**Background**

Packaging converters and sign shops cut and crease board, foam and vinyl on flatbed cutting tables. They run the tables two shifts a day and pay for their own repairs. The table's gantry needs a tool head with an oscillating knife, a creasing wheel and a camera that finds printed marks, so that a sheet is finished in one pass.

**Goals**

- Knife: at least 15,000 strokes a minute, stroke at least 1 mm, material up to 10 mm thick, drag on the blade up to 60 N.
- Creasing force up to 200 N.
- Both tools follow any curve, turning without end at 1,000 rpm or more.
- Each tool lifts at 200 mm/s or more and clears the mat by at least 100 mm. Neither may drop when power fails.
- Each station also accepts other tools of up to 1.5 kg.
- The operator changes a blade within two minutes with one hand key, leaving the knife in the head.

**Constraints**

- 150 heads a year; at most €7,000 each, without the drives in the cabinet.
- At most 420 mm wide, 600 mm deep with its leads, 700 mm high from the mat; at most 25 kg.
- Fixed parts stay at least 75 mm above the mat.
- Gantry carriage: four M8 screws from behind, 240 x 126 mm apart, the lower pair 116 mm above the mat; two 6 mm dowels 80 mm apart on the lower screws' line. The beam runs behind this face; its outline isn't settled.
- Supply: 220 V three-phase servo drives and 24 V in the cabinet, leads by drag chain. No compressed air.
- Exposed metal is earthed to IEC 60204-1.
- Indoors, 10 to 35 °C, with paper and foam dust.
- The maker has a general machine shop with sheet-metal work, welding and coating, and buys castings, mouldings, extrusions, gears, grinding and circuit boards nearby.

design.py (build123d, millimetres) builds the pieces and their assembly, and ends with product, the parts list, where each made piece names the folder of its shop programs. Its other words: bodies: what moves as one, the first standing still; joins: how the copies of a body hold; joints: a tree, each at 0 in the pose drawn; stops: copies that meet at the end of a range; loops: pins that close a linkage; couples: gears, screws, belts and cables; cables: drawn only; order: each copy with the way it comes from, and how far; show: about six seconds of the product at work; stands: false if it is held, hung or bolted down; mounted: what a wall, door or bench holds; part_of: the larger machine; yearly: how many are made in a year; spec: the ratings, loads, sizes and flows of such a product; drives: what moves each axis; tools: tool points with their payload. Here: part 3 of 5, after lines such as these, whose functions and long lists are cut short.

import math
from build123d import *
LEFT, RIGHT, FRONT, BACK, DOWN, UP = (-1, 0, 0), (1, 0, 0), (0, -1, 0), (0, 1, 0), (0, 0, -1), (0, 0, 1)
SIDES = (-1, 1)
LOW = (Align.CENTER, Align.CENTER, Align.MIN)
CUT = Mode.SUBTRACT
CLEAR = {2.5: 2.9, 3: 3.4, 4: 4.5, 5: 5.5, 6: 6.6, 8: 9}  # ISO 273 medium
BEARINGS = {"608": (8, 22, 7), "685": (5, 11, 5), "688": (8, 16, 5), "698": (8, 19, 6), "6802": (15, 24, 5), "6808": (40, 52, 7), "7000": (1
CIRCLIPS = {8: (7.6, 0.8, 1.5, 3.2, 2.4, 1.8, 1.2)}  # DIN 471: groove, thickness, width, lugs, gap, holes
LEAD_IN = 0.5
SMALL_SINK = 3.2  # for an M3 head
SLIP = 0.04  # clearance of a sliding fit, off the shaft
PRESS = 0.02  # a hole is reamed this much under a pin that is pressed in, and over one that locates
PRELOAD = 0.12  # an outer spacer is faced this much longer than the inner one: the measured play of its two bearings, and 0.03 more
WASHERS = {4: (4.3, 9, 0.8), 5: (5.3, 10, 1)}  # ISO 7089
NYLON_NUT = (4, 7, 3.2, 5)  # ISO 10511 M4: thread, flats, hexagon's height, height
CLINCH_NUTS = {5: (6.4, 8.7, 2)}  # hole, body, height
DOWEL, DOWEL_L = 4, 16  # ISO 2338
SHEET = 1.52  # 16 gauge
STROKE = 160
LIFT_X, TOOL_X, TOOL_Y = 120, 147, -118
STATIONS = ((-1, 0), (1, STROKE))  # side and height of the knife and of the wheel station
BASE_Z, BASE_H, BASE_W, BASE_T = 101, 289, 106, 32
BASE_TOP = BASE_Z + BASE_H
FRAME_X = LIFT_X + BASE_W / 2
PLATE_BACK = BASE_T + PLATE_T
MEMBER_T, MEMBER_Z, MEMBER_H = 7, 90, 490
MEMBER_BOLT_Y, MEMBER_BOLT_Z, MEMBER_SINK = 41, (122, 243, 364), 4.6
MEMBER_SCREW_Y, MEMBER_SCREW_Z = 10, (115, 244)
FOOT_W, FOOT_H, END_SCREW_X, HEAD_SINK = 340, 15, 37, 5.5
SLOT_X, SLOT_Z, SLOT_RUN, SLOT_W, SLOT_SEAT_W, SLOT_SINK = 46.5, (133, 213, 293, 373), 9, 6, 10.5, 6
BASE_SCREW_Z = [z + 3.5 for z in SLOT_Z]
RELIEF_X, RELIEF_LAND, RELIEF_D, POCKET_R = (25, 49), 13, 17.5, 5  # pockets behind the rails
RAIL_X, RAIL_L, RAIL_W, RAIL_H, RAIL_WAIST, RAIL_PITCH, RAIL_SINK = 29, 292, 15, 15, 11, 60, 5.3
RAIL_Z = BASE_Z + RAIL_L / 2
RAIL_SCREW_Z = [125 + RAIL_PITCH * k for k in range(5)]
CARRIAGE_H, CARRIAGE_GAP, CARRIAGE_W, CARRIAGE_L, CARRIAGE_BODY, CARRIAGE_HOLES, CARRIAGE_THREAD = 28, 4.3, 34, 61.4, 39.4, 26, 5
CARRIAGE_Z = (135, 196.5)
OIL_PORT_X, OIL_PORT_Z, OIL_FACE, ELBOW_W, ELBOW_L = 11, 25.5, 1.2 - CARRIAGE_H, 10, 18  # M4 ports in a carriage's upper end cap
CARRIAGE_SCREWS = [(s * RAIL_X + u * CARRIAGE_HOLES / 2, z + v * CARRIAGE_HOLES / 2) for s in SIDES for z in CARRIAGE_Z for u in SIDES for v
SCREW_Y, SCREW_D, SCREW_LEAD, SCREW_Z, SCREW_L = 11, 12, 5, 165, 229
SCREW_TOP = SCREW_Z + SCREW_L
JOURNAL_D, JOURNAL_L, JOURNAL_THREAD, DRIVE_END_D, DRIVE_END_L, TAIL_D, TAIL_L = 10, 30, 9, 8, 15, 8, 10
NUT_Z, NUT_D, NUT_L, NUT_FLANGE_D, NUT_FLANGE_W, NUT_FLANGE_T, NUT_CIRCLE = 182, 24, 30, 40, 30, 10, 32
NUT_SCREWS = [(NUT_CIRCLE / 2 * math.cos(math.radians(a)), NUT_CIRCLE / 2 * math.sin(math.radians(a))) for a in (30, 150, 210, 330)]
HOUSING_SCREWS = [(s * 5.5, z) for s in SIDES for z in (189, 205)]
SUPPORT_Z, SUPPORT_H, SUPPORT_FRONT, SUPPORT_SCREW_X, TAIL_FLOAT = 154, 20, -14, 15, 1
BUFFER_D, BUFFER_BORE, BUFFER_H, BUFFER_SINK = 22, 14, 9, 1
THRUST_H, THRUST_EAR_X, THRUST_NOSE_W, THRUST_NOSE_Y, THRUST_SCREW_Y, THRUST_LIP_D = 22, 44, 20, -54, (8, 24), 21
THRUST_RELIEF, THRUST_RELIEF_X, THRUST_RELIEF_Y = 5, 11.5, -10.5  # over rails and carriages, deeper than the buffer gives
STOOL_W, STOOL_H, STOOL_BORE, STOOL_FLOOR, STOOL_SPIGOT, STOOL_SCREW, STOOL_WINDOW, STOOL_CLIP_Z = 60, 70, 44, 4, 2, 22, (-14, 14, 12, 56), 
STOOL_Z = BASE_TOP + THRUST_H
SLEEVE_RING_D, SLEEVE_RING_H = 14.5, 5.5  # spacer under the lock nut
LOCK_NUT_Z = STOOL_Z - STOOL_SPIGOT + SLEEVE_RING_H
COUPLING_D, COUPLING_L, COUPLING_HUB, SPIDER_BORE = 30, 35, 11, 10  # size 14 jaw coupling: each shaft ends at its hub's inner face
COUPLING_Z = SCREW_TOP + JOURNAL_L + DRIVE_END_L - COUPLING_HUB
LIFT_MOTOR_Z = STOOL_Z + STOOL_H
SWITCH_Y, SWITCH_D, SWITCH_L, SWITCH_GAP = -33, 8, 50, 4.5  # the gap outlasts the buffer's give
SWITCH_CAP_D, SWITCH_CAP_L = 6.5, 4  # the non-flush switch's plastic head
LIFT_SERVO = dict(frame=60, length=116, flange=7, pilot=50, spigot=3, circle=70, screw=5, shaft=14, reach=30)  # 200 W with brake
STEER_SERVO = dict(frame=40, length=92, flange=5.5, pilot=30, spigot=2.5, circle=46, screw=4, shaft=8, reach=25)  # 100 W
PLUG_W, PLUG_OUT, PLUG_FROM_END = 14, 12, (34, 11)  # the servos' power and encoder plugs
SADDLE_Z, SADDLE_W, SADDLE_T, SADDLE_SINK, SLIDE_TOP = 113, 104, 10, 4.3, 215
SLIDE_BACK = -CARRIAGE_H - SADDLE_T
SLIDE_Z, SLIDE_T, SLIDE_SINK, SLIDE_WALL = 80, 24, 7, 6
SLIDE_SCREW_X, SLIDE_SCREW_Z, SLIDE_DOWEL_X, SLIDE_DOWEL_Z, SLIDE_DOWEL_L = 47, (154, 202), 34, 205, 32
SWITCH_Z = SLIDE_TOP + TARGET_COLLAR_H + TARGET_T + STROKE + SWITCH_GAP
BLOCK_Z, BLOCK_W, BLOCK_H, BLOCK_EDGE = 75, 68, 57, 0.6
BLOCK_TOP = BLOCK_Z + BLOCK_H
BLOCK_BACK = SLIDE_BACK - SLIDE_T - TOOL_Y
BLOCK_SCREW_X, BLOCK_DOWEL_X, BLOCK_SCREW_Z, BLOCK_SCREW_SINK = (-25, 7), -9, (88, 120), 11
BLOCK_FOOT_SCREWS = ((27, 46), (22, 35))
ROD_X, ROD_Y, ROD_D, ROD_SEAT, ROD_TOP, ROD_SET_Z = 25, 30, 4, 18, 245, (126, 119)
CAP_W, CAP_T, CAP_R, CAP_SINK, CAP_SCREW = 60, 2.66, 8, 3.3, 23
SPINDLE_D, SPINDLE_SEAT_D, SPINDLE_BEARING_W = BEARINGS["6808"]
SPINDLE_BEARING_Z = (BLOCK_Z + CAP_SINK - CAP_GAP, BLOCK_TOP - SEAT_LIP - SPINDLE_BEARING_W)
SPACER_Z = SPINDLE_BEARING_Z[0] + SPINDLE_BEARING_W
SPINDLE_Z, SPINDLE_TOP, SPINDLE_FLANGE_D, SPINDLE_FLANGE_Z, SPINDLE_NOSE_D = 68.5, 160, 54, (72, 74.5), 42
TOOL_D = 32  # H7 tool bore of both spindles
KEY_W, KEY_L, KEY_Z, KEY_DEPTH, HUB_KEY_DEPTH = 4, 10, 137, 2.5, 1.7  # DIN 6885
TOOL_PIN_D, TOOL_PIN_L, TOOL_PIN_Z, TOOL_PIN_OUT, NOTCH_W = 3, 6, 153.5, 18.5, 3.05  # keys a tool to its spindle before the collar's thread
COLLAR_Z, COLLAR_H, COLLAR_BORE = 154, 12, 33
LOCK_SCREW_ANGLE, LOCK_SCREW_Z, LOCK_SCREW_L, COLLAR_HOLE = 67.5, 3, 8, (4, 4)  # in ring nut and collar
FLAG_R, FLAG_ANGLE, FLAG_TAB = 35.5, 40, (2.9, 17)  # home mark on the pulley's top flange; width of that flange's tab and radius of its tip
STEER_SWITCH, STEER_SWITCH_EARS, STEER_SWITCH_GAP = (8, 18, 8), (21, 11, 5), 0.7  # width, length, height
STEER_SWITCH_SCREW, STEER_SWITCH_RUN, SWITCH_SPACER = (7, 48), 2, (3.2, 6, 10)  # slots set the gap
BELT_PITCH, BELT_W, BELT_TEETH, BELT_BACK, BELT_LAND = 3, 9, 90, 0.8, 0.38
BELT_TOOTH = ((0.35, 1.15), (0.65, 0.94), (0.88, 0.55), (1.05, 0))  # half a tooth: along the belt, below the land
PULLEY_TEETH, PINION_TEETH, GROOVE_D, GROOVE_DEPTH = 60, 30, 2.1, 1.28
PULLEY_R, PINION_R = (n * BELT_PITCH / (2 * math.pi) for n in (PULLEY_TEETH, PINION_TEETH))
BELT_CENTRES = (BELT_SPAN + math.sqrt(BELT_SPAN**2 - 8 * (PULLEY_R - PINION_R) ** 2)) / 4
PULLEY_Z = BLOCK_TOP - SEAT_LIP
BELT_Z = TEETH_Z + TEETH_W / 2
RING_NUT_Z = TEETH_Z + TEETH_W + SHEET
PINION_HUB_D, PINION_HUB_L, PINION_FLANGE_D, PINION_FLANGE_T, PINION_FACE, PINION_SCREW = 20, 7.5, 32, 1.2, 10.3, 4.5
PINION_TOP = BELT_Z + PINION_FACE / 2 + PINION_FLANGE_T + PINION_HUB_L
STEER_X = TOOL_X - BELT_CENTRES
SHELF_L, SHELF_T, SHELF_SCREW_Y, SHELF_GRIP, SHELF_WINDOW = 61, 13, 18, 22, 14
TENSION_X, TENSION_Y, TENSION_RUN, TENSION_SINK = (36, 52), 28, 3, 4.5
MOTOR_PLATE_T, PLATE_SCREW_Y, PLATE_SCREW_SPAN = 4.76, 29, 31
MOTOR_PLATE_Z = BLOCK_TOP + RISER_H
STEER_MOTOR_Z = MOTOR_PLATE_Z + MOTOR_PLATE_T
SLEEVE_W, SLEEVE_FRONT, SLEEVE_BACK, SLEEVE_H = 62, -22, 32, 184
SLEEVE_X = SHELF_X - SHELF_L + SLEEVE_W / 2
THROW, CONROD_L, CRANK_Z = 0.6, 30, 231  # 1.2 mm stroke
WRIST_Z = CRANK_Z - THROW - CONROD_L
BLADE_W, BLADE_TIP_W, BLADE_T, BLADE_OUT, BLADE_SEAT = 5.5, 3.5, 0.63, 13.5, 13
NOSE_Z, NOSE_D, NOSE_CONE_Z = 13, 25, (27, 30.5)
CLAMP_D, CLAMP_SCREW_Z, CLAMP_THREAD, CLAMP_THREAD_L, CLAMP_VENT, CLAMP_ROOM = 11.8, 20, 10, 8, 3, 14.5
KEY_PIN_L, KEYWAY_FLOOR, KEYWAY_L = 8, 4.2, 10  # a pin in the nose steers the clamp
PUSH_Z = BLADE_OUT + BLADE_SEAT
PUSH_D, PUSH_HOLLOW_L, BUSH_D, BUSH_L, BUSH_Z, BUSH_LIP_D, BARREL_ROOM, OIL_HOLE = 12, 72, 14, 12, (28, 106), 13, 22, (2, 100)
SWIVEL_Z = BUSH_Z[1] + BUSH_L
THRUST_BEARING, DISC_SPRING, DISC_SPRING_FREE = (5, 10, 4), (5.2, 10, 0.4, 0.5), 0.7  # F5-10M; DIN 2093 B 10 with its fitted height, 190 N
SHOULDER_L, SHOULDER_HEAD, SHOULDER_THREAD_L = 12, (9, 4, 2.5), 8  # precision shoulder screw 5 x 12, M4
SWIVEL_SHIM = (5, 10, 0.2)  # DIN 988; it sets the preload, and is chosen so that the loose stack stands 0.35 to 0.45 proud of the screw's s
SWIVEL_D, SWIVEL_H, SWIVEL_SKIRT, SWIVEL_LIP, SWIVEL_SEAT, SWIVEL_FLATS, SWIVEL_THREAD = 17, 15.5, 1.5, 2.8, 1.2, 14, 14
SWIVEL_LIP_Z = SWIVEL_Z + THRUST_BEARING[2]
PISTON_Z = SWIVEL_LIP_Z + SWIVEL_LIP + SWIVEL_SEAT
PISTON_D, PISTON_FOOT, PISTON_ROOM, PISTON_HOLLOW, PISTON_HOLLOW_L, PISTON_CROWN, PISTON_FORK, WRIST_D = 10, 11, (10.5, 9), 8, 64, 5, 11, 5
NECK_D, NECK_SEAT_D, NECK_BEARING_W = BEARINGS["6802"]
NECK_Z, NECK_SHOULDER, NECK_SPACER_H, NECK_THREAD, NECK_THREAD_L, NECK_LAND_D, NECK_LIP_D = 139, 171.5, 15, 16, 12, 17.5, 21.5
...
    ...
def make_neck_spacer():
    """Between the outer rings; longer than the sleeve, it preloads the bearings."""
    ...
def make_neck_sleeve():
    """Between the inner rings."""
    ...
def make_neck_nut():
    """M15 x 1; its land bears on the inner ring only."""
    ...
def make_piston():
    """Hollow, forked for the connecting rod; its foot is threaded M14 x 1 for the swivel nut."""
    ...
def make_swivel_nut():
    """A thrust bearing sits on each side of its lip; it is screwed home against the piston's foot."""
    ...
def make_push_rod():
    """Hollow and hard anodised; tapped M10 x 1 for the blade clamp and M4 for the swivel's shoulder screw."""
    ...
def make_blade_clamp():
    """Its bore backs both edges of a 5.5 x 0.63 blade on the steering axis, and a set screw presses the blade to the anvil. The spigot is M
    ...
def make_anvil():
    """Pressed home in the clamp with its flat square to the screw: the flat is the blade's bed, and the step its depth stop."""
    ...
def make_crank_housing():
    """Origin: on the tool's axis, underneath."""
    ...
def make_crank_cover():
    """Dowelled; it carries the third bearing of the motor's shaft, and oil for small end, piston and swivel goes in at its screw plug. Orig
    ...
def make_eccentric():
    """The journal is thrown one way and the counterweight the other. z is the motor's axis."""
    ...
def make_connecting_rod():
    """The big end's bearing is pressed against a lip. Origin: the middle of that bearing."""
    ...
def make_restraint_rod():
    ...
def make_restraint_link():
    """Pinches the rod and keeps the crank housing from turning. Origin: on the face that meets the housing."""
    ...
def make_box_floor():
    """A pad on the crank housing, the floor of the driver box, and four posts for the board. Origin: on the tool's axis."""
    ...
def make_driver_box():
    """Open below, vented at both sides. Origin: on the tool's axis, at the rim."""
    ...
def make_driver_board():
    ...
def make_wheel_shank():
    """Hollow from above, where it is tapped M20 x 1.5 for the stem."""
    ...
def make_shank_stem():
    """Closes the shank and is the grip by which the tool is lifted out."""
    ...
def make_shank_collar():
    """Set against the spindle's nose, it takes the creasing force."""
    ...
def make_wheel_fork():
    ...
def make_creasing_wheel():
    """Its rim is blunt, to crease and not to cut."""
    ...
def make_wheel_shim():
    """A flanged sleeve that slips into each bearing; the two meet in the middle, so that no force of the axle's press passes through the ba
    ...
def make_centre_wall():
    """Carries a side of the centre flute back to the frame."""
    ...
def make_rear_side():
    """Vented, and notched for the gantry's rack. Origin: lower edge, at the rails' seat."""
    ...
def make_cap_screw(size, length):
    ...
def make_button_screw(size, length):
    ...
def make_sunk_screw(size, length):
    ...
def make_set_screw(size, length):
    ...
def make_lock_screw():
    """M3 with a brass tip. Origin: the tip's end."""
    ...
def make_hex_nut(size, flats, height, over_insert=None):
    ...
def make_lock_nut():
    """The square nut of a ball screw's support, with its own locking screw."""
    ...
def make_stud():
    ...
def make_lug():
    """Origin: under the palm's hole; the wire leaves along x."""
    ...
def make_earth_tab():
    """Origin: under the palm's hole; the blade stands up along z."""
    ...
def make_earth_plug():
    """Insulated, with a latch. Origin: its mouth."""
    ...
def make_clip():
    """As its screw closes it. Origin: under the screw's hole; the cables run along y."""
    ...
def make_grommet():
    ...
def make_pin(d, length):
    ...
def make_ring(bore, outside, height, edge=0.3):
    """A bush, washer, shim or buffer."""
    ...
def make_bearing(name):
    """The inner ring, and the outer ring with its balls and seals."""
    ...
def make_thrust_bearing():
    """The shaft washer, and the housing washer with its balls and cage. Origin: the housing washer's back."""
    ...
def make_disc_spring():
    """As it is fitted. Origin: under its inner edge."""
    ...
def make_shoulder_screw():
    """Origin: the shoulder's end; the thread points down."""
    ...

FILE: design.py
def make_wrist_pin():
    """An M3 screw in its upper end pulls it out."""
    with BuildPart() as pin:
        turned([(0, 0), (WRIST_D, 0, LEAD_IN), (WRIST_D, PISTON_D, 0.3), (0, PISTON_D)])
        tap([(0, 0, PISTON_D)], DOWN, 3, 5)
    return pin.part


def make_circlip(groove, thickness, width, lug, lug_w, gap, hole):
    """DIN 471, as it sits in its groove."""
    r, across = groove / 2, (gap + lug_w) / 2
    with BuildPart() as clip:
        with BuildSketch():
            with Locations((0, 0.2 * width)):
                Circle(r + 0.8 * width)
            with Locations(*[(s * across, -0.6 * r) for s in SIDES]):
                Rectangle(lug_w, r + lug, align=(Align.CENTER, Align.MAX))
            Circle(r + lug, mode=Mode.INTERSECT)
            Circle(r, mode=CUT)
            Rectangle(gap, r + 2 * lug, align=(Align.CENTER, Align.MAX), mode=CUT)
            with Locations(*[(s * across, -math.sqrt((r + lug - hole) ** 2 - across**2)) for s in SIDES]):
                Circle(hole / 2, mode=CUT)
        extrude(amount=thickness)
    return clip.part


def make_key():
    with BuildPart() as key:
        with BuildSketch(front(0)):
            SlotOverall(KEY_L, KEY_W, rotation=90)
        extrude(amount=KEY_W)
    return key.part


def make_clinch_nut(size):
    shank, body, height = CLINCH_NUTS[size]
    with BuildPart() as nut:
        turned([(size, -0.9), (shank, -0.9), (shank, 0), (body, 0), (body, height), (size, height)])
    return nut.part


def rail_section(length, play, mode):
    w, waist, h = RAIL_W / 2 + play, RAIL_WAIST / 2 + play, RAIL_H
    half = [(w, -play), (w, 0.45 * h), (waist, 0.58 * h), (waist, 0.68 * h), (w, 0.8 * h), (w, 0.95 * h + play), (w - 0.05 * h, h + play)]
    with BuildSketch() as section:
        Polygon(*[(x, -y) for x, y in half[::-1]], *[(-x, -y) for x, y in half], align=None)
    extrude(section.sketch, amount=length / 2, both=True, mode=mode)


def make_rail():
    holes = [(0, -RAIL_H, z - RAIL_Z) for z in RAIL_SCREW_Z]
    with BuildPart() as rail:
        rail_section(RAIL_L, 0, Mode.ADD)
        drill(holes, BACK, CLEAR[4], RAIL_H)
        drill(holes, BACK, 7.5, RAIL_SINK)
    return rail.part


def make_carriage():
    w = CARRIAGE_W / 2
    with BuildPart() as carriage:
        slab(-w, w, -CARRIAGE_H, -CARRIAGE_GAP, -CARRIAGE_BODY / 2, CARRIAGE_BODY / 2)
        chamfer(carriage.edges().filter_by(Axis.Z).group_by(Axis.Y)[0], LEAD_IN)
        slab(0.5 - w, w - 0.5, OIL_FACE, -CARRIAGE_GAP, -CARRIAGE_L / 2, CARRIAGE_L / 2)  # end caps with their wipers
        rail_section(CARRIAGE_L, 0.05, CUT)
        drill([(x, -CARRIAGE_H, z) for x, z in corners(CARRIAGE_HOLES / 2)], BACK, 4, CARRIAGE_THREAD)
        drill([(s * OIL_PORT_X, OIL_FACE, OIL_PORT_Z) for s in SIDES], BACK, 4, CARRIAGE_THREAD)
    return carriage.part


def make_oil_elbow():
    """Origin: its seat; the thread points down and the mouth along x."""
    stub = CARRIAGE_THREAD - 1
    with BuildPart() as elbow:
        with BuildSketch():
            RectangleRounded(ELBOW_W, ELBOW_W, 2)
        extrude(amount=ELBOW_L)
        chamfer(elbow.edges().group_by(Axis.Z)[-1], 0.8)
        boss([(0, 0, 0)], DOWN, 4, stub)
        drill([(0, 0, -stub)], UP, 1.5, stub + ELBOW_L / 2)
        seat([(ELBOW_W / 2, 0, ELBOW_L / 2)], LEFT, 5, ELBOW_W - 3, 0.3)
    return elbow.part


def make_ball_screw():
    """Rolled, right-handed, with machined ends. Origin: the tail bearing's shoulder."""
    top, end, clip = SCREW_L + JOURNAL_L, SCREW_L + JOURNAL_L + DRIVE_END_L, -BEARINGS["608"][2]
    path = Helix(SCREW_LEAD, SCREW_LEAD, SCREW_D / 2 + 0.3)
    with BuildPart() as one_turn:
        with BuildSketch(Plane.XZ):
            with Locations((SCREW_D / 2 + 0.3, 0)):
                Circle(1.3)
        sweep(path=path, is_frenet=True)
    with BuildPart() as screw:
        turned([(0, -TAIL_L), (TAIL_D, -TAIL_L, LEAD_IN), (TAIL_D, clip - 0.9), (7.6, clip - 0.9), (7.6, clip), (TAIL_D, clip), (TAIL_D, 0), (SCREW_D, 0), (SCREW_D, SCREW_L),
                (JOURNAL_D, SCREW_L), (JOURNAL_D, top, LEAD_IN), (DRIVE_END_D, top), (DRIVE_END_D, end, LEAD_IN), (0, end)])
        with Locations(*[Location((0, 0, SCREW_LEAD * (k + 0.8)), (0, 0, 30)) for k in range(int(SCREW_L / SCREW_LEAD) - 1)]):
            add(one_turn.part, mode=CUT)
    return screw.part


def make_ball_nut():
    with BuildPart() as nut:
        boss([(0, 0, NUT_L)], UP, NUT_FLANGE_D, NUT_FLANGE_T)
        slab(-NUT_FLANGE_D, NUT_FLANGE_D, -NUT_FLANGE_W / 2, NUT_FLANGE_W / 2, 0, 2 * NUT_L, Mode.INTERSECT)
        turned([(0, 0), (NUT_D - SLIP, 0, LEAD_IN), (NUT_D - SLIP, NUT_L), (0, NUT_L)])
        drill([(0, 0, 0)], UP, SCREW_D + 0.1, NUT_L + NUT_FLANGE_T)
        drill([(x, y, NUT_L) for x, y in NUT_SCREWS], UP, CLEAR[4], NUT_FLANGE_T)
    return nut.part


def make_coupling():
    """A jaw coupling with two slit clamp hubs."""
    hub = COUPLING_HUB
    with BuildPart() as coupling:
        turned([(DRIVE_END_D, 0, 0.3), (COUPLING_D, 0, LEAD_IN), (COUPLING_D, hub), (COUPLING_D - 2, hub), (COUPLING_D - 2, COUPLING_L - hub), (COUPLING_D, COUPLING_L - hub),
                (COUPLING_D, COUPLING_L, LEAD_IN), (LIFT_SERVO["shaft"], COUPLING_L, 0.3), (LIFT_SERVO["shaft"], COUPLING_L - hub - 1),
                (SPIDER_BORE, COUPLING_L - hub - 1), (SPIDER_BORE, hub), (DRIVE_END_D, hub)])
        for z in (0, COUPLING_L - hub):
            slab(0, COUPLING_D, -0.6, 0.6, z, z + hub, CUT)
            drill([(COUPLING_D / 3 + 0.5, -5, z + hub / 2)], FRONT, 7, COUPLING_D)
    return coupling.part


def make_servo(frame, length, flange, pilot, spigot, circle, screw, shaft, reach):
    """Case with encoder cap and plugs, and rotor with shaft. Origin: the flange's face; the shaft points down."""
    cap, corner = 22, frame / 2 - circle / 2 / math.sqrt(2)
    with BuildPart() as case:
        Box(frame, frame, length - cap, align=LOW)
        chamfer(case.edges().filter_by(Axis.Z), 1.5)
        with BuildSketch(Plane.XY.offset(flange)):  # grooves for the screws' heads
            with Locations(*corners(frame / 2)):
                RectangleRounded(2 * (corner + screw + 0.5), 2 * (corner + screw + 0.5), screw)
        extrude(amount=length, mode=CUT)
        boss([(0, 0, length - cap)], UP, frame - 3, cap)
        boss([(0, 0, 0)], DOWN, pilot - SLIP, spigot)
        for back in PLUG_FROM_END:
            slab(-PLUG_W / 2, PLUG_W / 2, frame / 2 - 5, frame / 2 + PLUG_OUT, length - back - PLUG_W / 2, length - back + PLUG_W / 2)
        drill([(x, y, 0) for x, y in on_circle(circle)], UP, CLEAR[screw], flange)
        drill([(0, 0, -spigot)], UP, shaft + 0.06, spigot + length - 6)
        drill([(0, 0, flange + 6)], UP, frame / 2 + 1, length / 2)
    with BuildPart() as rotor:
        turned([(0, -reach), (shaft, -reach, LEAD_IN), (shaft, flange + 6.1), (frame / 2, flange + 6.1), (frame / 2, flange + 5.9 + length / 2),
                (shaft, flange + 5.9 + length / 2), (shaft, length - 8), (0, length - 8)])
    return case.part, rotor.part


def make_motor_pulley():
    """30 teeth HTD 3M. Origin: the hub's end; the teeth lie below it."""
    tips, a = 2 * (PINION_R - BELT_LAND), -PINION_HUB_L
    b, c, d = a - PINION_FLANGE_T, a - PINION_FLANGE_T - PINION_FACE, a - 2 * PINION_FLANGE_T - PINION_FACE
    with BuildPart() as pulley:
        turned([(STEER_SERVO["shaft"], d), (PINION_FLANGE_D, d), (PINION_FLANGE_D, c), (tips, c), (tips, b), (PINION_FLANGE_D, b), (PINION_FLANGE_D, a),
                (PINION_HUB_D, a), (PINION_HUB_D, 0), (STEER_SERVO["shaft"], 0, 0.3)])
        belt_grooves(PINION_R, PINION_TEETH, c, PINION_FACE)
        for way in (RIGHT, BACK):
            drill([(0, 0, -PINION_SCREW)], way, 4, PINION_HUB_D)
    return pulley.part


def along_belt(s, h):
    """The point that lies s along the belt from the far side of the spindle's pulley, and h outside the pitch line."""
    lean = math.asin((PULLEY_R - PINION_R) / BELT_CENTRES)
    wrap, run, loop = PULLEY_R * (math.pi / 2 + lean), BELT_CENTRES * math.cos(lean), BELT_TEETH * BELT_PITCH
    s = (s + loop / 2) % loop - loop / 2
    side, s = math.copysign(1, s), abs(s)
    if s < wrap:
        return -(PULLEY_R + h) * math.cos(s / PULLEY_R), side * (PULLEY_R + h) * math.sin(s / PULLEY_R)
    if s < wrap + run:
        return (PULLEY_R + h) * math.sin(lean) + (s - wrap) * math.cos(lean), side * ((PULLEY_R + h) * math.cos(lean) - (s - wrap) * math.sin(lean))
    turn = (loop / 2 - s) / PINION_R
    return BELT_CENTRES + (PINION_R + h) * math.cos(turn), side * (PINION_R + h) * math.sin(turn)


def make_belt():
    tooth = [(-u, depth) for u, depth in BELT_TOOTH[::-1]] + list(BELT_TOOTH)
    with BuildPart() as belt:
        with BuildSketch():
            with BuildLine():
                wrap = PULLEY_R * (math.pi / 2 + math.asin((PULLEY_R - PINION_R) / BELT_CENTRES))
                run = math.sqrt(BELT_CENTRES**2 - (PULLEY_R - PINION_R) ** 2)
                a, b, c, d = (along_belt(s, BELT_BACK) for s in (wrap, wrap + run, -wrap - run, -wrap))
                Line(a, b)
                ThreePointArc(b, (BELT_CENTRES + PINION_R + BELT_BACK, 0), c)
                Line(c, d)
                ThreePointArc(d, (-PULLEY_R - BELT_BACK, 0), a)
            make_face()
            Polygon(*[along_belt(k * BELT_PITCH + u, -BELT_LAND - depth) for k in range(BELT_TEETH) for u, depth in tooth][::-1], align=None, mode=CUT)
        extrude(amount=BELT_W / 2, both=True)
    return belt.part


def make_lift_switch():
    with BuildPart() as switch:
        turned([(0, 0), (SWITCH_CAP_D, 0, 0.3), (SWITCH_CAP_D, SWITCH_CAP_L), (SWITCH_D, SWITCH_CAP_L, LEAD_IN),
                (SWITCH_D, SWITCH_L - 5), (SWITCH_D - 2, SWITCH_L - 5), (SWITCH_D - 2, SWITCH_L), (0, SWITCH_L)])
    return switch.part


def make_steering_switch():
    """Its nose looks at the home flag. Origin: on the spindle's axis."""
    (width, length, height), (span, ear_l, ear_t), (x, y) = STEER_SWITCH, STEER_SWITCH_EARS, STEER_SWITCH_SCREW
    face = FLAG_R + STEER_SWITCH_GAP
    with BuildPart() as switch:
        slab(-width / 2, width / 2, face, face + length, 0, height)
        slab(-span / 2, span / 2, face + length - ear_l, face + length, 0, ear_t)
        slots(Plane.XY, [(s * x, y) for s in SIDES], STEER_SWITCH_RUN, CLEAR[3], ear_t, 90)
    return switch.part


def make_knife_motor():
    """Case, and rotor with its shaft and bright end disc. Origin: the mounting face; the shaft points along z."""
    end, (boss_w, boss_l, boss_h) = -KNIFE_MOTOR_L, LEAD_BOSS
    disc = end - 1 - END_DISC_T
    with BuildPart() as case:
        turned([(KNIFE_SHAFT_D + 0.06, end), (KNIFE_MOTOR_D, end, LEAD_IN), (KNIFE_MOTOR_D, 0, LEAD_IN), (KNIFE_MOTOR_PILOT - SLIP, 0), (KNIFE_MOTOR_PILOT - SLIP, 2, 0.3),
                (KNIFE_SHAFT_D + 0.06, 2), (KNIFE_SHAFT_D + 0.06, -10), (14, -10), (14, end + 10), (KNIFE_SHAFT_D + 0.06, end + 10)])
        slab(-boss_w / 2, boss_w / 2, -boss_h, -KNIFE_MOTOR_D / 2 + 2, end, end + boss_l)
        drill([(x, y, 0) for x, y in on_circle(KNIFE_MOTOR_CIRCLE)], DOWN, 3, 5)
    with BuildPart() as rotor:
        turned([(0, disc - 5), (KNIFE_SHAFT_D, disc - 5, LEAD_IN), (KNIFE_SHAFT_D, disc), (END_DISC_D, disc, 0.8), (END_DISC_D, end - 1), (KNIFE_SHAFT_D, end - 1), (KNIFE_SHAFT_D, end + 10.1),
                (13, end + 10.1), (13, -10.1), (KNIFE_SHAFT_D, -10.1), (KNIFE_SHAFT_D, KNIFE_SHAFT_L, 0.3), (0, KNIFE_SHAFT_L)])
        hexagon(disc - 3, 8, 3)
        screw = CASE_TOP_SCREW_Y[0] - KNIFE_MOTOR_Y
        slab(-KNIFE_SHAFT_D, KNIFE_SHAFT_D, -KNIFE_SHAFT_D, SHAFT_FLAT - KNIFE_SHAFT_D / 2, screw - 2.5, screw + 2.5, CUT)
    return case.part, rotor.part


def make_blade():
    """Carbide, with a ground leading edge and tip."""
    w, t, edge = BLADE_TIP_W / 2, BLADE_T / 2, 1.2
    with BuildPart() as blade:
        slab(-w, w, -t, t, 0, BLADE_OUT)
        slab(-BLADE_W / 2, BLADE_W / 2, -t, t, BLADE_OUT, BLADE_OUT + BLADE_SEAT)
        for s in SIDES:
            with BuildSketch():
                Polygon((-w, s * 0.02), (edge - w, s * t), (-w, s * t), align=None)
            extrude(amount=BLADE_OUT - 1, dir=UP, mode=CUT)
            with BuildSketch(Plane.YZ):
                Polygon((s * 0.02, 0), (s * t, 0), (s * t, edge), align=None)
            extrude(amount=BLADE_W, both=True, mode=CUT)
    return blade.part


def make_gland():
    with BuildPart() as gland:
        turned([(0, -GLAND_THREAD), (GLAND_D, -GLAND_THREAD, 0.7), (GLAND_D, 5.5), (13.4, 5.5), (13.4, 16), (12, 18), (9, GLAND_L), (0, GLAND_L)])
        hexagon(0, 14, 4.6)
        hexagon(5.6, 14, 6.6)
        drill([(0, 0, -GLAND_THREAD)], UP, 6.2, GLAND_THREAD + GLAND_L)
    return gland.part


def make_socket(d, poles):
    """Shell with insert and pins. Origin: the panel's back; the plug comes from +z."""
    with BuildPart() as socket:
        turned([(0, -7.5), (d, -7.5), (d, -2.5), (d + 3, -2.5), (d + 3, 0), (d, 0), (d, 11.5, 0.4), (13.2, 11.5), (13.2, 1), (0, 1)])
        slab(-1.1, 1.1, 6, 7.2, 1, 11.5, CUT)
        pins = on_circle(7.6) if poles == 4 else [(0, 0), *[(p.position.X, p.position.Y) for p in PolarLocations(3.8, poles - 1)]]
        boss([(x, y, -SOCKET_PINS) for x, y in pins], UP, 1.5 if poles == 4 else 1, SOCKET_PINS + 9.5)
    return socket.part


def make_socket_nut(d):
    with BuildPart() as nut:
        hexagon(0, d + 2, 2)
        drill([(0, 0, 0)], UP, d, 2)
    return nut.part


def make_plug():
    """GX16 cable plug with its ring done up. Origin: its front end."""
    with BuildPart() as plug:
        turned([(0, 0), (12.9, 0), (12.9, 10.5), (SOCKET_D, 10.5), (SOCKET_D, 3.5), (19, 3.5, LEAD_IN), (19, 14, LEAD_IN), (15, 14), (15, 15.5), (17, 15.5), (17, 26), (14, 26),
                (14, 27), (16, 27), (16, 30), (11, PLUG_L), (6.2, PLUG_L), (6.2, 20), (0, 20)])
        slab(-0.9, 0.9, 6, 7, 0, 10.5)
        with BuildSketch(Plane.XY.offset(17)):
            Circle(10)
            RegularPolygon(7.6, 6, major_radius=False, mode=CUT)
        extrude(amount=8, mode=CUT)
        drill([(x, y, 0) for x, y in on_circle(7.6)], UP, 1.56, 10)
    return plug.part


def make_feed_socket():
    """An M12 bulkhead coupler. Origin: the panel's back; the machine's plug comes from +z, the front cover's from -z."""
    with BuildPart() as socket:
        turned([(FEED_THREAD, -FEED_IN), (SOCKET_D, -FEED_IN, LEAD_IN), (SOCKET_D, 8), (FEED_THREAD, 8), (FEED_THREAD, 19, LEAD_IN), (10, 19), (10, 11), (0, 11),
                (0, PLUG_THREAD_L + 2 - FEED_IN), (FEED_THREAD, PLUG_THREAD_L + 2 - FEED_IN)])
        hexagon(-3, SOCKET_D + 3, 3)
    return socket.part


def make_round_plug(d, length):
    """A moulded M8 or M12 plug, keyed inside. Origin: the face of its ring; the thread points down."""
    with BuildPart() as plug:
        turned([(0, -PLUG_THREAD_L), (d, -PLUG_THREAD_L, LEAD_IN), (d, 0), (d + 2.5, 0, 0.3), (d + 2.5, length / 4, 0.3), (d + 1, length / 4), (d + 1, 0.7 * length), (0.7 * d, length), (0, length)])
    return plug.part


def make_junction_box():
    """Six M8 ports, the fourth one capped. Origin: the middle of its base."""
    (length, width, height), (ear_l, ear_t) = HUB, HUB_EAR
    with BuildPart() as box:
        with BuildSketch():
            RectangleRounded(length, width, POCKET_R)
        extrude(amount=ear_t)
        Box(length - 2 * ear_l, width, height, align=LOW)
        drill([(x, 0, height) for x in HUB_PORTS[:3] + HUB_PORTS[4:]], DOWN, PORT_THREAD, PLUG_THREAD_L + 2)
        boss([(HUB_PORTS[3], 0, height)], UP, PORT_THREAD + 2, 3)
        drill([(s * HUB_SCREW_X, 0, 0) for s in SIDES], UP, CLEAR[4], ear_t)
    return box.part


def make_camera():
    with BuildPart() as camera:
        Box(CAMERA_W, CAMERA_W, CAMERA_L, align=LOW)
        chamfer(camera.edges().filter_by(Axis.Z), 1)
        drill([(0, 0, 0)], UP, C_MOUNT, C_MOUNT_L + 2)
        drill([(CAMERA_W / 2, y, CAMERA_L / 2 + z) for y, z in corners(CAMERA_SCREW)], LEFT, 3, 4.5)
        boss([(0, 0, CAMERA_L)], UP, 14, 16)  # M12 plug
    return camera.part


def make_lens():
    with BuildPart() as lens:
        turned([(0, 2), (LENS_D - 8, 2), (LENS_D - 5, 0), (LENS_D, 0, 0.3), (LENS_D, 14), (LENS_D + 2, 14), (LENS_D + 2, 28), (LENS_D - 1, 28), (LENS_D - 1, LENS_L),
                (C_MOUNT, LENS_L), (C_MOUNT, LENS_L + C_MOUNT_L), (0, LENS_L + C_MOUNT_L)])
    return lens.part


def make_ring_light():
    with BuildPart() as light:
        turned([(LIGHT_D - 6, 0), (LIGHT_D, 0), (LIGHT_D, LIGHT_H, 1), (LENS_D, LIGHT_H, LEAD_IN), (LENS_D, LIGHT_H - LIGHT_GRIP - 2)])
        drill([(0, 0, LIGHT_H - LIGHT_GRIP / 2)], FRONT, 3, LIGHT_D)
    return light.part


# ---------------------------------------------------------------- places


def lifts(*places, moving=False):
    """The places at both lifts, measured from a lift's middle."""
    return [Pos(side * LIFT_X, 0, rise if moving else 0) * place for side, rise in STATIONS for place in places]


def screw_axes(*places, moving=False):
    return lifts(*[Pos(0, SCREW_Y, 0) * place for place in places], moving=moving)


def blocks(*places):
    """The places at both tool blocks, measured from the spindle's axis with x pointing outward."""
    return [Pos(side * TOOL_X, TOOL_Y, rise) * at(side * x, y, z, (side * way[0], way[1], way[2])) for side, rise in STATIONS for x, y, z, way in places]


def spindles(*places):
    return [station * place for station in (KNIFE, WHEEL) for place in places]


def belt_drives(*places):
    """The places at both belt drives, measured from the spindle's axis with x pointing to the motor."""
    return [Pos(side * TOOL_X, TOOL_Y, rise) * Rot(0, 0, 90 + side * 90) * place for side, rise in STATIONS for place in places]


def steering_motors(*places):
    return [Pos(side * STEER_X, TOOL_Y, STEER_MOTOR_Z + rise) * place for side, rise in STATIONS for place in places]


def sleeves(x, y, z):
    """A place on both motor plates, with x pointing outward from the sleeve's middle."""
    return [Pos(side * (SLEEVE_X + x), TOOL_Y + y, STEER_MOTOR_Z + rise + z) for side, rise in STATIONS]


def flanks(x, points):
    """Screws that go in from both sides of the head."""
    return [at(side * x, y, z, (side, 0, 0)) for side in SIDES for y, z in points]


def crank(y, below=0):
    """A place on the knife motor's axis, or below it."""
    return KNIFE * Pos(0, y, CRANK_Z - below) * Rot(-90, 0, 0)


def on_panel(points, y=PANEL_Y - TRAY_T):
    """Places on the tray's upright panel, facing the back."""
    return [at(x, y, z, BACK) for x, z in points]


def spread(heights):
    """The outer rings of a preloaded pair, which their spacer holds apart."""
    return [up(z + s * PRELOAD / 2) for z, s in zip(heights, SIDES)]


def up(z):
    return Pos(0, 0, z)


def facing(x, y, z, way, lead):
    """A place whose z axis points along way, and its x axis along lead."""
    return Plane((x, y, z), x_dir=lead, z_dir=way).location


KNIFE = Pos(-TOOL_X, TOOL_Y, 0)
WHEEL = Pos(TOOL_X, TOOL_Y, STROKE)
CLIP_STUDS = [facing(side * (SLEEVE_X - SLEEVE_W / 2 + SHEET), TOOL_Y + SLEEVE_CLIP_Y, STEER_MOTOR_Z + SLEEVE_CLIP_Z + rise, (side, 0, 0), FRONT) for side, rise in STATIONS]
SLEEVE_CLIPS = [p * up(STUD_FLANGE_T) for p in CLIP_STUDS]
STOOL_CLIPS = [facing(side * (LIFT_X - STOOL_W / 2), SCREW_Y, STOOL_Z + STOOL_CLIP_Z, (-side, 0, 0), FRONT) for side in SIDES]
TRAY_STUDS = [facing(x, EARTH_Y, TRAY_Z + TRAY_T, UP, FRONT) for x in EARTH_X]
COVER_STUDS = [facing(EARTH_X[1], REAR_BACK - SHEET, EARTH_REAR_Z, FRONT, DOWN), facing(*EARTH_ROOF, COVER_TOP - SHEET, DOWN, BACK)]
PLATE_EARTH = facing(EARTH_SCREW[0], PLATE_BACK, EARTH_SCREW[1], BACK, DOWN)
TRAY_LUGS, TRAY_TABS = ([p * up(STUD_FLANGE_T + k * t) * Rot(0, 0, 180 * k) for k in (0, 1)] for p, t in zip(TRAY_STUDS, (LUG_T, TAB_T)))
EARTH_PLUGS = [p * Pos(TAB_REACH, 0, TAB_H - TAB_PLUG[3]) for p in TRAY_TABS]
COVER_LUGS = [p * up(STUD_FLANGE_T) for p in COVER_STUDS]
PLATE_LUG = PLATE_EARTH * up(TOOTHED_T)
SUPPORTS = [*screw_axes(up(SUPPORT_Z)), Pos(LIFT_X, SCREW_Y, SUPPORT_Z + LOWEST[1])]
HEAD_RING = KNIFE * Rot(0, 0, HEAD_RING_TURN) * up(HEAD_RING_Z)
SWIVEL_SEATS = [KNIFE * at(0, 0, SWIVEL_LIP_Z, DOWN), KNIFE * up(SWIVEL_LIP_Z + SWIVEL_LIP)]
PLUGGED_PORTS = HUB_PORTS[:3] + HUB_PORTS[4:]  # left lift, left steering, ring light, right steering, right lift

if __name__ == "__main__":
    cap_screw = {size: make_cap_screw(*size) for size in ((2.5, 10), (3, 6), (3, 8), (3, 12), (3, 16), (3, 20), (4, 6), (4, 10), (4, 12), (4, 16), (5, 8), (5, 10), (5, 16), (5, 20), (5, 25), (5, 30), (5, 35), (6, 25))}
    button_screw = {size: make_button_screw(*size) for size in ((3, 6), (3, 10), (4, 6), (4, 20), (5, 8), (5, 16), (8, 16))}
    sunk_screw = {size: make_sunk_screw(*size) for size in ((3, 8), (4, 12))}
    set_screw = {size: make_set_screw(*size) for size in ((3, 6), (3, 16), (4, 5), (4, 6), (5, 5), (5, 8))}
    inner, outer = ({name: rings[k] for name, rings in zip(BEARINGS, map(make_bearing, BEARINGS))} for k in (0, 1))
    lift_base, lower_support, nut_housing, thrust_block, motor_stool = make_lift_base(), make_lower_support(), make_nut_housing(), make_thrust_block(), make_motor_stool()
    screw_spacer, saddle, bearing_cap, spindle, inner_spacer, outer_spacer = make_screw_spacer(), make_saddle(), make_bearing_cap(), make_spindle(), make_inner_spacer(), make_outer_spacer()
    spindle_pulley, pulley_flange, ring_nut, tool_collar = make_spindle_pulley(), make_pulley_flange(), make_ring_nut(), make_tool_collar()

    shelf, riser, motor_plate, motor_sleeve, centre_wall, rear_side = make_shelf(), make_riser(), make_motor_plate(), make_motor_sleeve(), make_centre_wall(), make_rear_side()
    rail, carriage, ball_screw, ball_nut, coupling, key = make_rail(), make_carriage(), make_ball_screw(), make_ball_nut(), make_coupling(), make_key()
    oil_elbow, motor_pulley, belt, lift_switch, steering_switch = make_oil_elbow(), make_motor_pulley(), make_belt(), make_lift_switch(), make_steering_switch()
    (lift_motor, lift_rotor), (steering_motor, steering_rotor), (knife_motor, knife_rotor) = make_servo(**LIFT_SERVO), make_servo(**STEER_SERVO), make_knife_motor()
    gx_socket, power_socket = {poles: make_socket(SOCKET_D, poles) for poles in (4, 6, 7, 8)}, make_socket(POWER_SOCKET_D, 7)
    socket_nut, power_socket_nut, dowel, tool_pin = make_socket_nut(SOCKET_D), make_socket_nut(POWER_SOCKET_D), make_pin(DOWEL, DOWEL_L), make_pin(TOOL_PIN_D, TOOL_PIN_L)
    washer, clinch_nut = {size: make_ring(*WASHERS[size], 0) for size in WASHERS}, {size: make_clinch_nut(size) for size in CLINCH_NUTS}
    stud, lug, clip, nylon_nut, lock_screw = make_stud(), make_lug(), make_clip(), make_hex_nut(*NYLON_NUT), make_lock_screw()
    buffer, guide_bush, shim = make_ring(BUFFER_BORE, BUFFER_D, BUFFER_H), make_ring(PUSH_D, BUSH_D + PRESS, BUSH_L), make_wheel_shim()
    (swivel_inner, swivel_outer), disc_spring, switch_spacer = make_thrust_bearing(), make_disc_spring(), make_ring(*SWITCH_SPACER, 0.2)
    slide_dowel, case_dowel, switch_target = make_pin(DOWEL, SLIDE_DOWEL_L), make_pin(TOOL_PIN_D, CASE_DOWEL_L), make_switch_target()
    earth_tab, earth_plug, port_plug = make_earth_tab(), make_earth_plug(), make_round_plug(PORT_THREAD, PORT_PLUG_L)
    lock_nut, switch_nut, tail_circlip = make_lock_nut(), make_hex_nut(SWITCH_D, 13, 4), make_circlip(*CIRCLIPS[TAIL_D])
    tail_z, thrust_z = SCREW_Z - BEARINGS["608"][2], (SCREW_TOP, SCREW_TOP + BEARINGS["7000"][2])
    wheel_bearing_y = (-WHEEL_W / 2, WHEEL_W / 2 - BEARINGS["688"][2])
    switch_z, cap_z = BLOCK_TOP + SWITCH_SPACER[2], SPINDLE_BEARING_Z[0] - CAP_T - PRELOAD / 2
    switch_screws = [(s * STEER_SWITCH_SCREW[0], STEER_SWITCH_SCREW[1]) for s in SIDES]
    case_back, inner_face = CASE_D / 2 + CASE_COVER_T, BLOCK_W / 2

    assembly = Compound(children=[
        Pos(0, BASE_T, BASE_Z) * make_main_plate(),  # Main plate-1
        Pos(-FRAME_X, 0, MEMBER_Z) * make_left_side_member(),  # Left side member-1
        Pos(FRAME_X, 0, MEMBER_Z) * make_right_side_member(),  # Right side member-1
        *[p * button_screw[8, 16] for p in flanks(COVER_X - MEMBER_SINK, [(MEMBER_BOLT_Y, z) for z in MEMBER_BOLT_Z])],  # Member bolt
        *[p * button_screw[5, 16] for p in flanks(COVER_X, [(MEMBER_SCREW_Y, z) for z in MEMBER_SCREW_Z])],  # Member screw
        up(BASE_Z - FOOT_H) * make_foot_bar(),  # Foot bar-1
        *[p * cap_screw[5, 20] for p in lifts(*[at(s * END_SCREW_X, BASE_T / 2, BASE_Z - FOOT_H + HEAD_SINK, DOWN) for s in SIDES])],  # Foot screw
        *[p * lift_base for p in lifts(up(BASE_Z))],  # Lift base
        *[p * washer[5] for p in lifts(*[at(s * SLOT_X, SLOT_SINK, z, FRONT) for s in SIDES for z in BASE_SCREW_Z])],  # Base washer
        *[p * cap_screw[5, 35] for p in lifts(*[at(s * SLOT_X, SLOT_SINK - WASHERS[5][2], z, FRONT) for s in SIDES for z in BASE_SCREW_Z])],  # Base screw
        *[p * rail for p in lifts(*[Pos(s * RAIL_X, 0, RAIL_Z) for s in SIDES])],  # Rail
        *[p * cap_screw[4, 16] for p in lifts(*[at(s * RAIL_X, RAIL_SINK - RAIL_H, z, FRONT) for s in SIDES for z in RAIL_SCREW_Z])],  # Rail screw
        *[p * carriage for p in lifts(*[Pos(s * RAIL_X, 0, z) for s in SIDES for z in CARRIAGE_Z], moving=True)],  # Carriage
        *[Pos(side * (LIFT_X + RAIL_X + OIL_PORT_X), OIL_FACE, CARRIAGE_Z[1] + OIL_PORT_Z + rise) * Rot(90, 0, 90 - side * 90) * oil_elbow for side, rise in STATIONS],  # Oil elbow
        *[p * ball_screw for p in screw_axes(up(SCREW_Z))],  # Ball screw
        *[p * ball_nut for p in screw_axes(up(NUT_Z), moving=True)],  # Ball nut
        *[p * nut_housing for p in screw_axes(up(NUT_Z), moving=True)],  # Nut housing
        *[p * button_screw[4, 20] for p in screw_axes(*[Pos(x, y, NUT_Z + NUT_L + NUT_FLANGE_T) for x, y in NUT_SCREWS], moving=True)],  # Nut screw
        *[p * lower_support for p in SUPPORTS],  # Lower support
        *[p * at(s * SUPPORT_SCREW_X, BASE_T - SCREW_Y, SUPPORT_H / 2, BACK) * sunk_screw[4, 12] for p in SUPPORTS for s in SIDES],  # Support screw
        *[p * inner["608"] for p in screw_axes(up(tail_z))],  # Tail bearing inner ring
        *[p * outer["608"] for p in screw_axes(up(tail_z))],  # Tail bearing outer ring
        *[p * tail_circlip for p in screw_axes(up(tail_z - CIRCLIPS[TAIL_D][1]))],  # Tail circlip
        *[p * up(SUPPORT_H - BUFFER_SINK) * buffer for p in SUPPORTS[::2]],  # Lower buffer
        *[p * buffer for p in screw_axes(up(BASE_TOP + BUFFER_SINK - BUFFER_H))],  # Upper buffer
        *[p * thrust_block for p in screw_axes(up(BASE_TOP))],  # Thrust block
        *[p * cap_screw[5, 25] for p in lifts(*[Pos(s * END_SCREW_X, y, STOOL_Z - HEAD_SINK) for s in SIDES for y in THRUST_SCREW_Y])],  # Thrust block screw
        *[p * inner["7000"] for p in screw_axes(*map(up, thrust_z))],  # Thrust bearing inner ring
        *[p * outer["7000"] for p in screw_axes(*map(up, thrust_z))],  # Thrust bearing outer ring
        *[p * screw_spacer for p in screw_axes(up(LOCK_NUT_Z - SLEEVE_RING_H))],  # Screw spacer
        *[p * lock_nut for p in screw_axes(up(LOCK_NUT_Z))],  # Lock nut
        *[p * motor_stool for p in screw_axes(up(STOOL_Z))],  # Motor stool
        *[p * cap_screw[5, 20] for p in screw_axes(*[at(x, y, BASE_TOP + THRUST_RELIEF + HEAD_SINK, DOWN) for x, y in corners(STOOL_SCREW)])],  # Stool screw
        *[p * clip for p in STOOL_CLIPS],  # Stool clip
        *[p * up(2 * CLIP_T) * washer[4] for p in STOOL_CLIPS],  # Stool clip washer
        *[p * up(2 * CLIP_T + WASHERS[4][2]) * cap_screw[4, 10] for p in STOOL_CLIPS],  # Stool clip screw
        *[p * coupling for p in screw_axes(up(COUPLING_Z))],  # Coupling
        *[p * lift_motor for p in screw_axes(up(LIFT_MOTOR_Z))],  # Lift motor
        *[p * lift_rotor for p in screw_axes(up(LIFT_MOTOR_Z))],  # Lift rotor
        *[p * cap_screw[5, 16] for p in screw_axes(*[Pos(x, y, LIFT_MOTOR_Z + LIFT_SERVO["flange"]) for x, y in on_circle(LIFT_SERVO["circle"])])],  # Lift motor screw
        *[p * lift_switch for p in lifts(Pos(0, SWITCH_Y, SWITCH_Z))],  # Lift switch
        *[p * switch_nut for p in lifts(at(0, SWITCH_Y, BASE_TOP + THRUST_RELIEF, DOWN), at(0, SWITCH_Y, STOOL_Z))],  # Switch nut
        *[p * saddle for p in lifts(Pos(0, -CARRIAGE_H, SADDLE_Z), moving=True)],  # Saddle
        *[p * switch_target for p in lifts(Pos(0, SWITCH_Y, SLIDE_TOP), moving=True)],  # Switch target
        *[p * cap_screw[4, 10] for p in lifts(*[at(x, SLIDE_BACK + SADDLE_SINK, z, FRONT) for x, z in CARRIAGE_SCREWS], moving=True)],  # Carriage screw
        *[p * cap_screw[4, 16] for p in lifts(*[at(x, SLIDE_BACK + SADDLE_SINK, z, FRONT) for x, z in HOUSING_SCREWS], moving=True)],  # Housing screw
        *[p * slide_dowel for p in lifts(*[at(s * SLIDE_DOWEL_X, SLIDE_BACK - SLIDE_T, SLIDE_DOWEL_Z, BACK) for s in SIDES], moving=True)],  # Slide dowel
        Pos(-LIFT_X, SLIDE_BACK, SLIDE_Z) * make_left_slide(),  # Left slide-1
        Pos(LIFT_X, SLIDE_BACK, SLIDE_Z + STROKE) * make_right_slide(),  # Right slide-1
        *[p * cap_screw[5, 25] for p in lifts(*[at(s * SLIDE_SCREW_X, SLIDE_BACK - SLIDE_T + SLIDE_SINK, z, FRONT) for s in SIDES for z in SLIDE_SCREW_Z], moving=True)],  # Slide screw
        Pos(-TOOL_X, TOOL_Y, BLOCK_Z) * make_left_tool_block(),  # Left tool block-1
        Pos(TOOL_X, TOOL_Y, BLOCK_Z + STROKE) * make_right_tool_block(),  # Right tool block-1
        *[p * dowel for p in blocks(*[(BLOCK_DOWEL_X, BLOCK_BACK - DOWEL_L / 2, z, BACK) for z in BLOCK_SCREW_Z])],  # Block dowel
        *[p * cap_screw[6, 25] for p in blocks(*[(x, BLOCK_BACK + SLIDE_T - BLOCK_SCREW_SINK, z, BACK) for x in BLOCK_SCREW_X for z in BLOCK_SCREW_Z])],  # Block screw
        *[p * cap_screw[5, 8] for p in blocks(*[(x, y, BLOCK_Z, DOWN) for x, y in BLOCK_FOOT_SCREWS])],  # Accessory screw
        *[p * bearing_cap for p in blocks((0, 0, cap_z, UP))],  # Bearing cap
        *[p * sunk_screw[3, 8] for p in blocks(*[(x, y, cap_z, DOWN) for x, y in corners(CAP_SCREW)])],  # Bearing cap screw
        *[p * inner["6808"] for p in spindles(*map(up, SPINDLE_BEARING_Z))],  # Spindle bearing inner ring
        *[p * outer["6808"] for p in spindles(*spread(SPINDLE_BEARING_Z))],  # Spindle bearing outer ring
        *[p * inner_spacer for p in spindles(up(SPACER_Z))],  # Inner spacer
        *[p * outer_spacer for p in spindles(up(SPACER_Z - PRELOAD / 2))],  # Outer spacer
        *[p * spindle for p in spindles(up(SPINDLE_Z))],  # Spindle
        *[p * key for p in spindles(Pos(0, KEY_DEPTH - SPINDLE_D / 2, KEY_Z))],  # Pulley key
        *[p * spindle_pulley for p in spindles(up(PULLEY_Z))],  # Spindle pulley
        *[p * pulley_flange for p in spindles(up(RING_NUT_Z - SHEET))],  # Pulley flange
        *[p * ring_nut for p in spindles(up(RING_NUT_Z))],  # Ring nut
        *[p * tool_collar for p in spindles(up(COLLAR_Z))],  # Tool collar
        *[p * lock_screw for p in spindles(Rot(0, 0, LOCK_SCREW_ANGLE) * at(SPINDLE_D / 2, 0, RING_NUT_Z + LOCK_SCREW_Z, RIGHT))],  # Ring nut screw
        *[p * lock_screw for p in spindles(Rot(0, 0, LOCK_SCREW_ANGLE) * at(SPINDLE_D / 2, 0, COLLAR_Z + LOCK_SCREW_Z, RIGHT))],  # Tool collar screw
        *[p * tool_pin for p in spindles(at(0, -TOOL_PIN_OUT, TOOL_PIN_Z, BACK))],  # Tool pin
        *[p * switch_spacer for p in blocks(*[(x, y, BLOCK_TOP, UP) for x, y in switch_screws])],  # Switch spacer
        *[p * steering_switch for p in blocks((0, 0, switch_z, UP))],  # Steering switch
        *[p * cap_screw[3, 20] for p in blocks(*[(x, y, switch_z + STEER_SWITCH_EARS[2], UP) for x, y in switch_screws])],  # Switch screw
        *[p * shelf for p in belt_drives(Pos(inner_face, 0, BLOCK_TOP - SHELF_T))],  # Shelf
        *[p * cap_screw[5, 30] for p in belt_drives(*[at(inner_face + SHELF_GRIP, s * SHELF_SCREW_Y, BLOCK_TOP - SHELF_T / 2, RIGHT) for s in SIDES])],  # Shelf screw
        *[p * riser for p in belt_drives(Pos(BELT_CENTRES, 0, BLOCK_TOP))],  # Riser
        *[p * cap_screw[4, 16] for p in belt_drives(*[at(inner_face + x, s * TENSION_Y, BLOCK_TOP - SHELF_T + TENSION_SINK, DOWN) for x in TENSION_X for s in SIDES])],  # Tension screw
        *[p * motor_plate for p in belt_drives(Pos(BELT_CENTRES, 0, MOTOR_PLATE_Z))],  # Motor plate
        *[p * motor_pulley for p in belt_drives(Pos(BELT_CENTRES, 0, PINION_TOP))],  # Motor pulley
        *[p * set_screw[4, 5] for p in belt_drives(*[Pos(BELT_CENTRES, 0, PINION_TOP - PINION_SCREW) * at(0, 0, 0, way) * up(STEER_SERVO["shaft"] / 2 + 5) for way in (RIGHT, BACK)])],  # Pulley screw
        *[p * belt for p in belt_drives(up(BELT_Z))],  # Belt
        *[p * steering_motor for p in steering_motors(up(0))],  # Steering motor
        *[p * steering_rotor for p in steering_motors(up(0))],  # Steering rotor
        *[p * cap_screw[4, 10] for p in steering_motors(*[Pos(x, y, STEER_SERVO["flange"]) for x, y in on_circle(STEER_SERVO["circle"])])],  # Steering motor screw
        *[p * motor_sleeve for p in sleeves(0, 0, 0)],  # Motor sleeve
        *[p * cap_screw[4, 16] for p in sleeves(-PLATE_SCREW_SPAN / 2, -PLATE_SCREW_Y, SHEET)],  # Front plate screw
        *[p * cap_screw[4, 12] for p in sleeves(-PLATE_SCREW_SPAN / 2, PLATE_SCREW_Y, 0)],  # Rear plate screw
        *[p * cap_screw[4, 6] for p in sleeves(PLATE_SCREW_SPAN / 2, -PLATE_SCREW_Y, SHEET)],  # Sleeve screw
        *[p * stud for p in CLIP_STUDS],  # Clip stud
        *[p * clip for p in SLEEVE_CLIPS],  # Sleeve clip
        *[p * up(2 * CLIP_T) * washer[4] for p in SLEEVE_CLIPS],  # Sleeve clip washer
        *[p * up(2 * CLIP_T + WASHERS[4][2]) * nylon_nut for p in SLEEVE_CLIPS],  # Sleeve clip nut
        KNIFE * up(NOSE_Z) * make_knife_barrel(),  # Knife barrel-1
        *[KNIFE * up(z) * guide_bush for z in BUSH_Z],  # Guide bush
        KNIFE * at(0, NOSE_D / 2, CLAMP_SCREW_Z, FRONT) * make_pin(TOOL_PIN_D, KEY_PIN_L),  # Key pin-1
        HEAD_RING * make_head_ring(),  # Head ring-1
        HEAD_RING * at(-HEAD_SCREW_SEAT, -HEAD_SCREW_R, HEAD_RING_H / 2, LEFT) * cap_screw[2.5, 10],  # Head ring screw-1
        KNIFE * up(NECK_Z) * make_neck(),  # Neck-1
        *[KNIFE * up(z) * inner["6802"] for z in NECK_BEARING_Z],  # Neck bearing inner ring
        *[KNIFE * p * outer["6802"] for p in spread(NECK_BEARING_Z)],  # Neck bearing outer ring
        KNIFE * up(NECK_BEARING_Z[0] + NECK_BEARING_W - PRELOAD / 2) * make_neck_spacer(),  # Neck spacer-1
        KNIFE * up(NECK_BEARING_Z[0] + NECK_BEARING_W) * make_neck_sleeve(),  # Neck sleeve-1
        KNIFE * up(NECK_BEARING_Z[0] - NECK_NUT_H) * make_neck_nut(),  # Neck nut-1
        KNIFE * up(PISTON_Z) * make_piston(),  # Piston-1
        KNIFE * at(0, -PISTON_D / 2, WRIST_Z, BACK) * make_wrist_pin(),  # Wrist pin-1
        KNIFE * up(SWIVEL_LIP_Z - SWIVEL_SKIRT) * make_swivel_nut(),  # Swivel nut-1
        *[p * swivel_inner for p in SWIVEL_SEATS],  # Swivel bearing inner ring
        *[p * swivel_outer for p in SWIVEL_SEATS],  # Swivel bearing outer ring
        SWIVEL_SEATS[1] * up(THRUST_BEARING[2]) * make_ring(*SWIVEL_SHIM, 0),  # Swivel shim-1
        *[KNIFE * p * disc_spring for p in (up(SWIVEL_Z + SHOULDER_L - 2 * DISC_SPRING[3]), at(0, 0, SWIVEL_Z + SHOULDER_L, DOWN))],  # Swivel spring
        KNIFE * up(SWIVEL_Z) * make_shoulder_screw(),  # Swivel screw-1
        KNIFE * up(PUSH_Z) * make_push_rod(),  # Push rod-1
        KNIFE * up(BLADE_OUT) * make_blade_clamp(),  # Blade clamp-1
        KNIFE * up(BLADE_OUT) * make_anvil(),  # Anvil-1
        KNIFE * make_blade(),  # Blade-1
        KNIFE * at(0, -BLADE_T / 2 - 5, CLAMP_SCREW_Z, FRONT) * set_screw[4, 5],  # Blade screw-1
        KNIFE * up(CASE_Z) * make_crank_housing(),  # Crank housing-1
        *[KNIFE * at(s * CASE_DOWEL_X, -CASE_D / 2, CASE_DOWEL_Z, BACK) * case_dowel for s in SIDES],  # Crank cover dowel
        KNIFE * Pos(0, CASE_D / 2, CASE_Z) * make_crank_cover(),  # Crank cover-1
        KNIFE * at(0, case_back, OIL_SCREW_Z, BACK) * button_screw[4, 6],  # Oil screw-1
        *[KNIFE * at(s * CASE_SCREW_X, case_back, z, BACK) * cap_screw[3, 16] for s in SIDES for z in CASE_SCREW_Z],  # Crank cover screw
        crank(KNIFE_MOTOR_Y) * knife_motor,  # Knife motor-1
        crank(KNIFE_MOTOR_Y) * knife_rotor,  # Knife rotor-1
        *[crank(KNIFE_MOTOR_Y + CASE_WALL - SMALL_SINK) * Pos(x, y, 0) * cap_screw[3, 6] for x, y in on_circle(KNIFE_MOTOR_CIRCLE)],  # Knife motor screw
        crank(ECCENTRIC_Y) * make_eccentric(),  # Eccentric-1
        KNIFE * Pos(0, CASE_TOP_SCREW_Y[0], CRANK_Z + KNIFE_SHAFT_D / 2 - SHAFT_FLAT + 6) * set_screw[3, 6],  # Eccentric screw-1
        crank(-BEARINGS["698"][2] / 2, THROW) * inner["698"],  # Big end inner ring-1
        crank(-BEARINGS["698"][2] / 2, THROW) * outer["698"],  # Big end outer ring-1
        crank(0, THROW) * make_connecting_rod(),  # Connecting rod-1
        crank(-CONROD_T / 2, THROW + CONROD_L) * make_ring(WRIST_D + 0.03, SMALL_BUSH_D + PRESS, CONROD_T, 0.2),  # Small end bush-1
        crank(CASE_D / 2) * inner["685"],  # Crank bearing inner ring-1
        crank(CASE_D / 2) * outer["685"],  # Crank bearing outer ring-1
        KNIFE * Pos(-ROD_X, ROD_Y, BLOCK_TOP - ROD_SEAT) * make_restraint_rod(),  # Restraint rod-1
        *[KNIFE * at(-ROD_X - ROD_D / 2 - 6, ROD_Y, z, LEFT) * set_screw[4, 6] for z in ROD_SET_Z],  # Rod screw

        KNIFE * Pos(-CASE_W / 2, 0, LINK_Z) * make_restraint_link(),  # Restraint link-1
        *[KNIFE * at(LINK_SINK - LINK_T - CASE_W / 2, y, LINK_Z, LEFT) * cap_screw[3, 12] for y in LINK_SCREW_Y],  # Link screw
        KNIFE * at(-LINK_T - CASE_W / 2, LINK_PINCH_Y, LINK_Z, LEFT) * button_screw[3, 10],  # Pinch screw-1
        KNIFE * up(CASE_Z + CASE_H) * make_box_floor(),  # Box floor-1
        *[KNIFE * Pos(s * CASE_TOP_SCREW_X, y, BOX_Z + FLOOR_T - FLOOR_SINK) * cap_screw[3, 12] for s in SIDES for y in CASE_TOP_SCREW_Y],  # Floor screw
        KNIFE * Pos(*LEAD_HOLE, BOX_Z) * make_grommet(),  # Grommet-1
        KNIFE * Pos(0, BOARD_Y, BOARD_Z) * make_driver_board(),  # Driver board-1
        *[KNIFE * Pos(x, BOARD_Y + y, BOARD_Z + BOARD_T) * cap_screw[3, 6] for x, y in BOARD_HOLES],  # Board screw
        KNIFE * up(BOX_Z) * make_driver_box(),  # Driver box-1
        *[KNIFE * p * button_screw[3, 6] for p in flanks(BOX_W / 2, [(y, BOX_SCREW_Z) for y in BOX_SCREW_Y])],  # Box screw
        KNIFE * at(0, BOX_Y[0], GLAND_Z, FRONT) * make_gland(),  # Gland-1
        WHEEL * up(SHANK_Z) * make_wheel_shank(),  # Wheel shank-1
        WHEEL * up(SHANK_TOP) * make_shank_stem(),  # Shank stem-1
        WHEEL * up(SHANK_STUB_TOP) * make_shank_collar(),  # Shank collar-1
        WHEEL * at(0, (TOOL_D - SLIP) / 2 + 5, SHANK_SCREW_Z, BACK) * set_screw[5, 5],  # Shank collar screw-1
        WHEEL * up(FORK_Z) * make_wheel_fork(),  # Wheel fork-1
        WHEEL * at(SHANK_FLAT + 8, 0, FORK_SCREW_Z, RIGHT) * set_screw[5, 8],  # Fork screw-1
        WHEEL * at(0, 0, AXLE_Z, BACK) * make_creasing_wheel(),  # Creasing wheel-1
        *[WHEEL * at(0, y, AXLE_Z, BACK) * inner["688"] for y in wheel_bearing_y],  # Wheel bearing inner ring
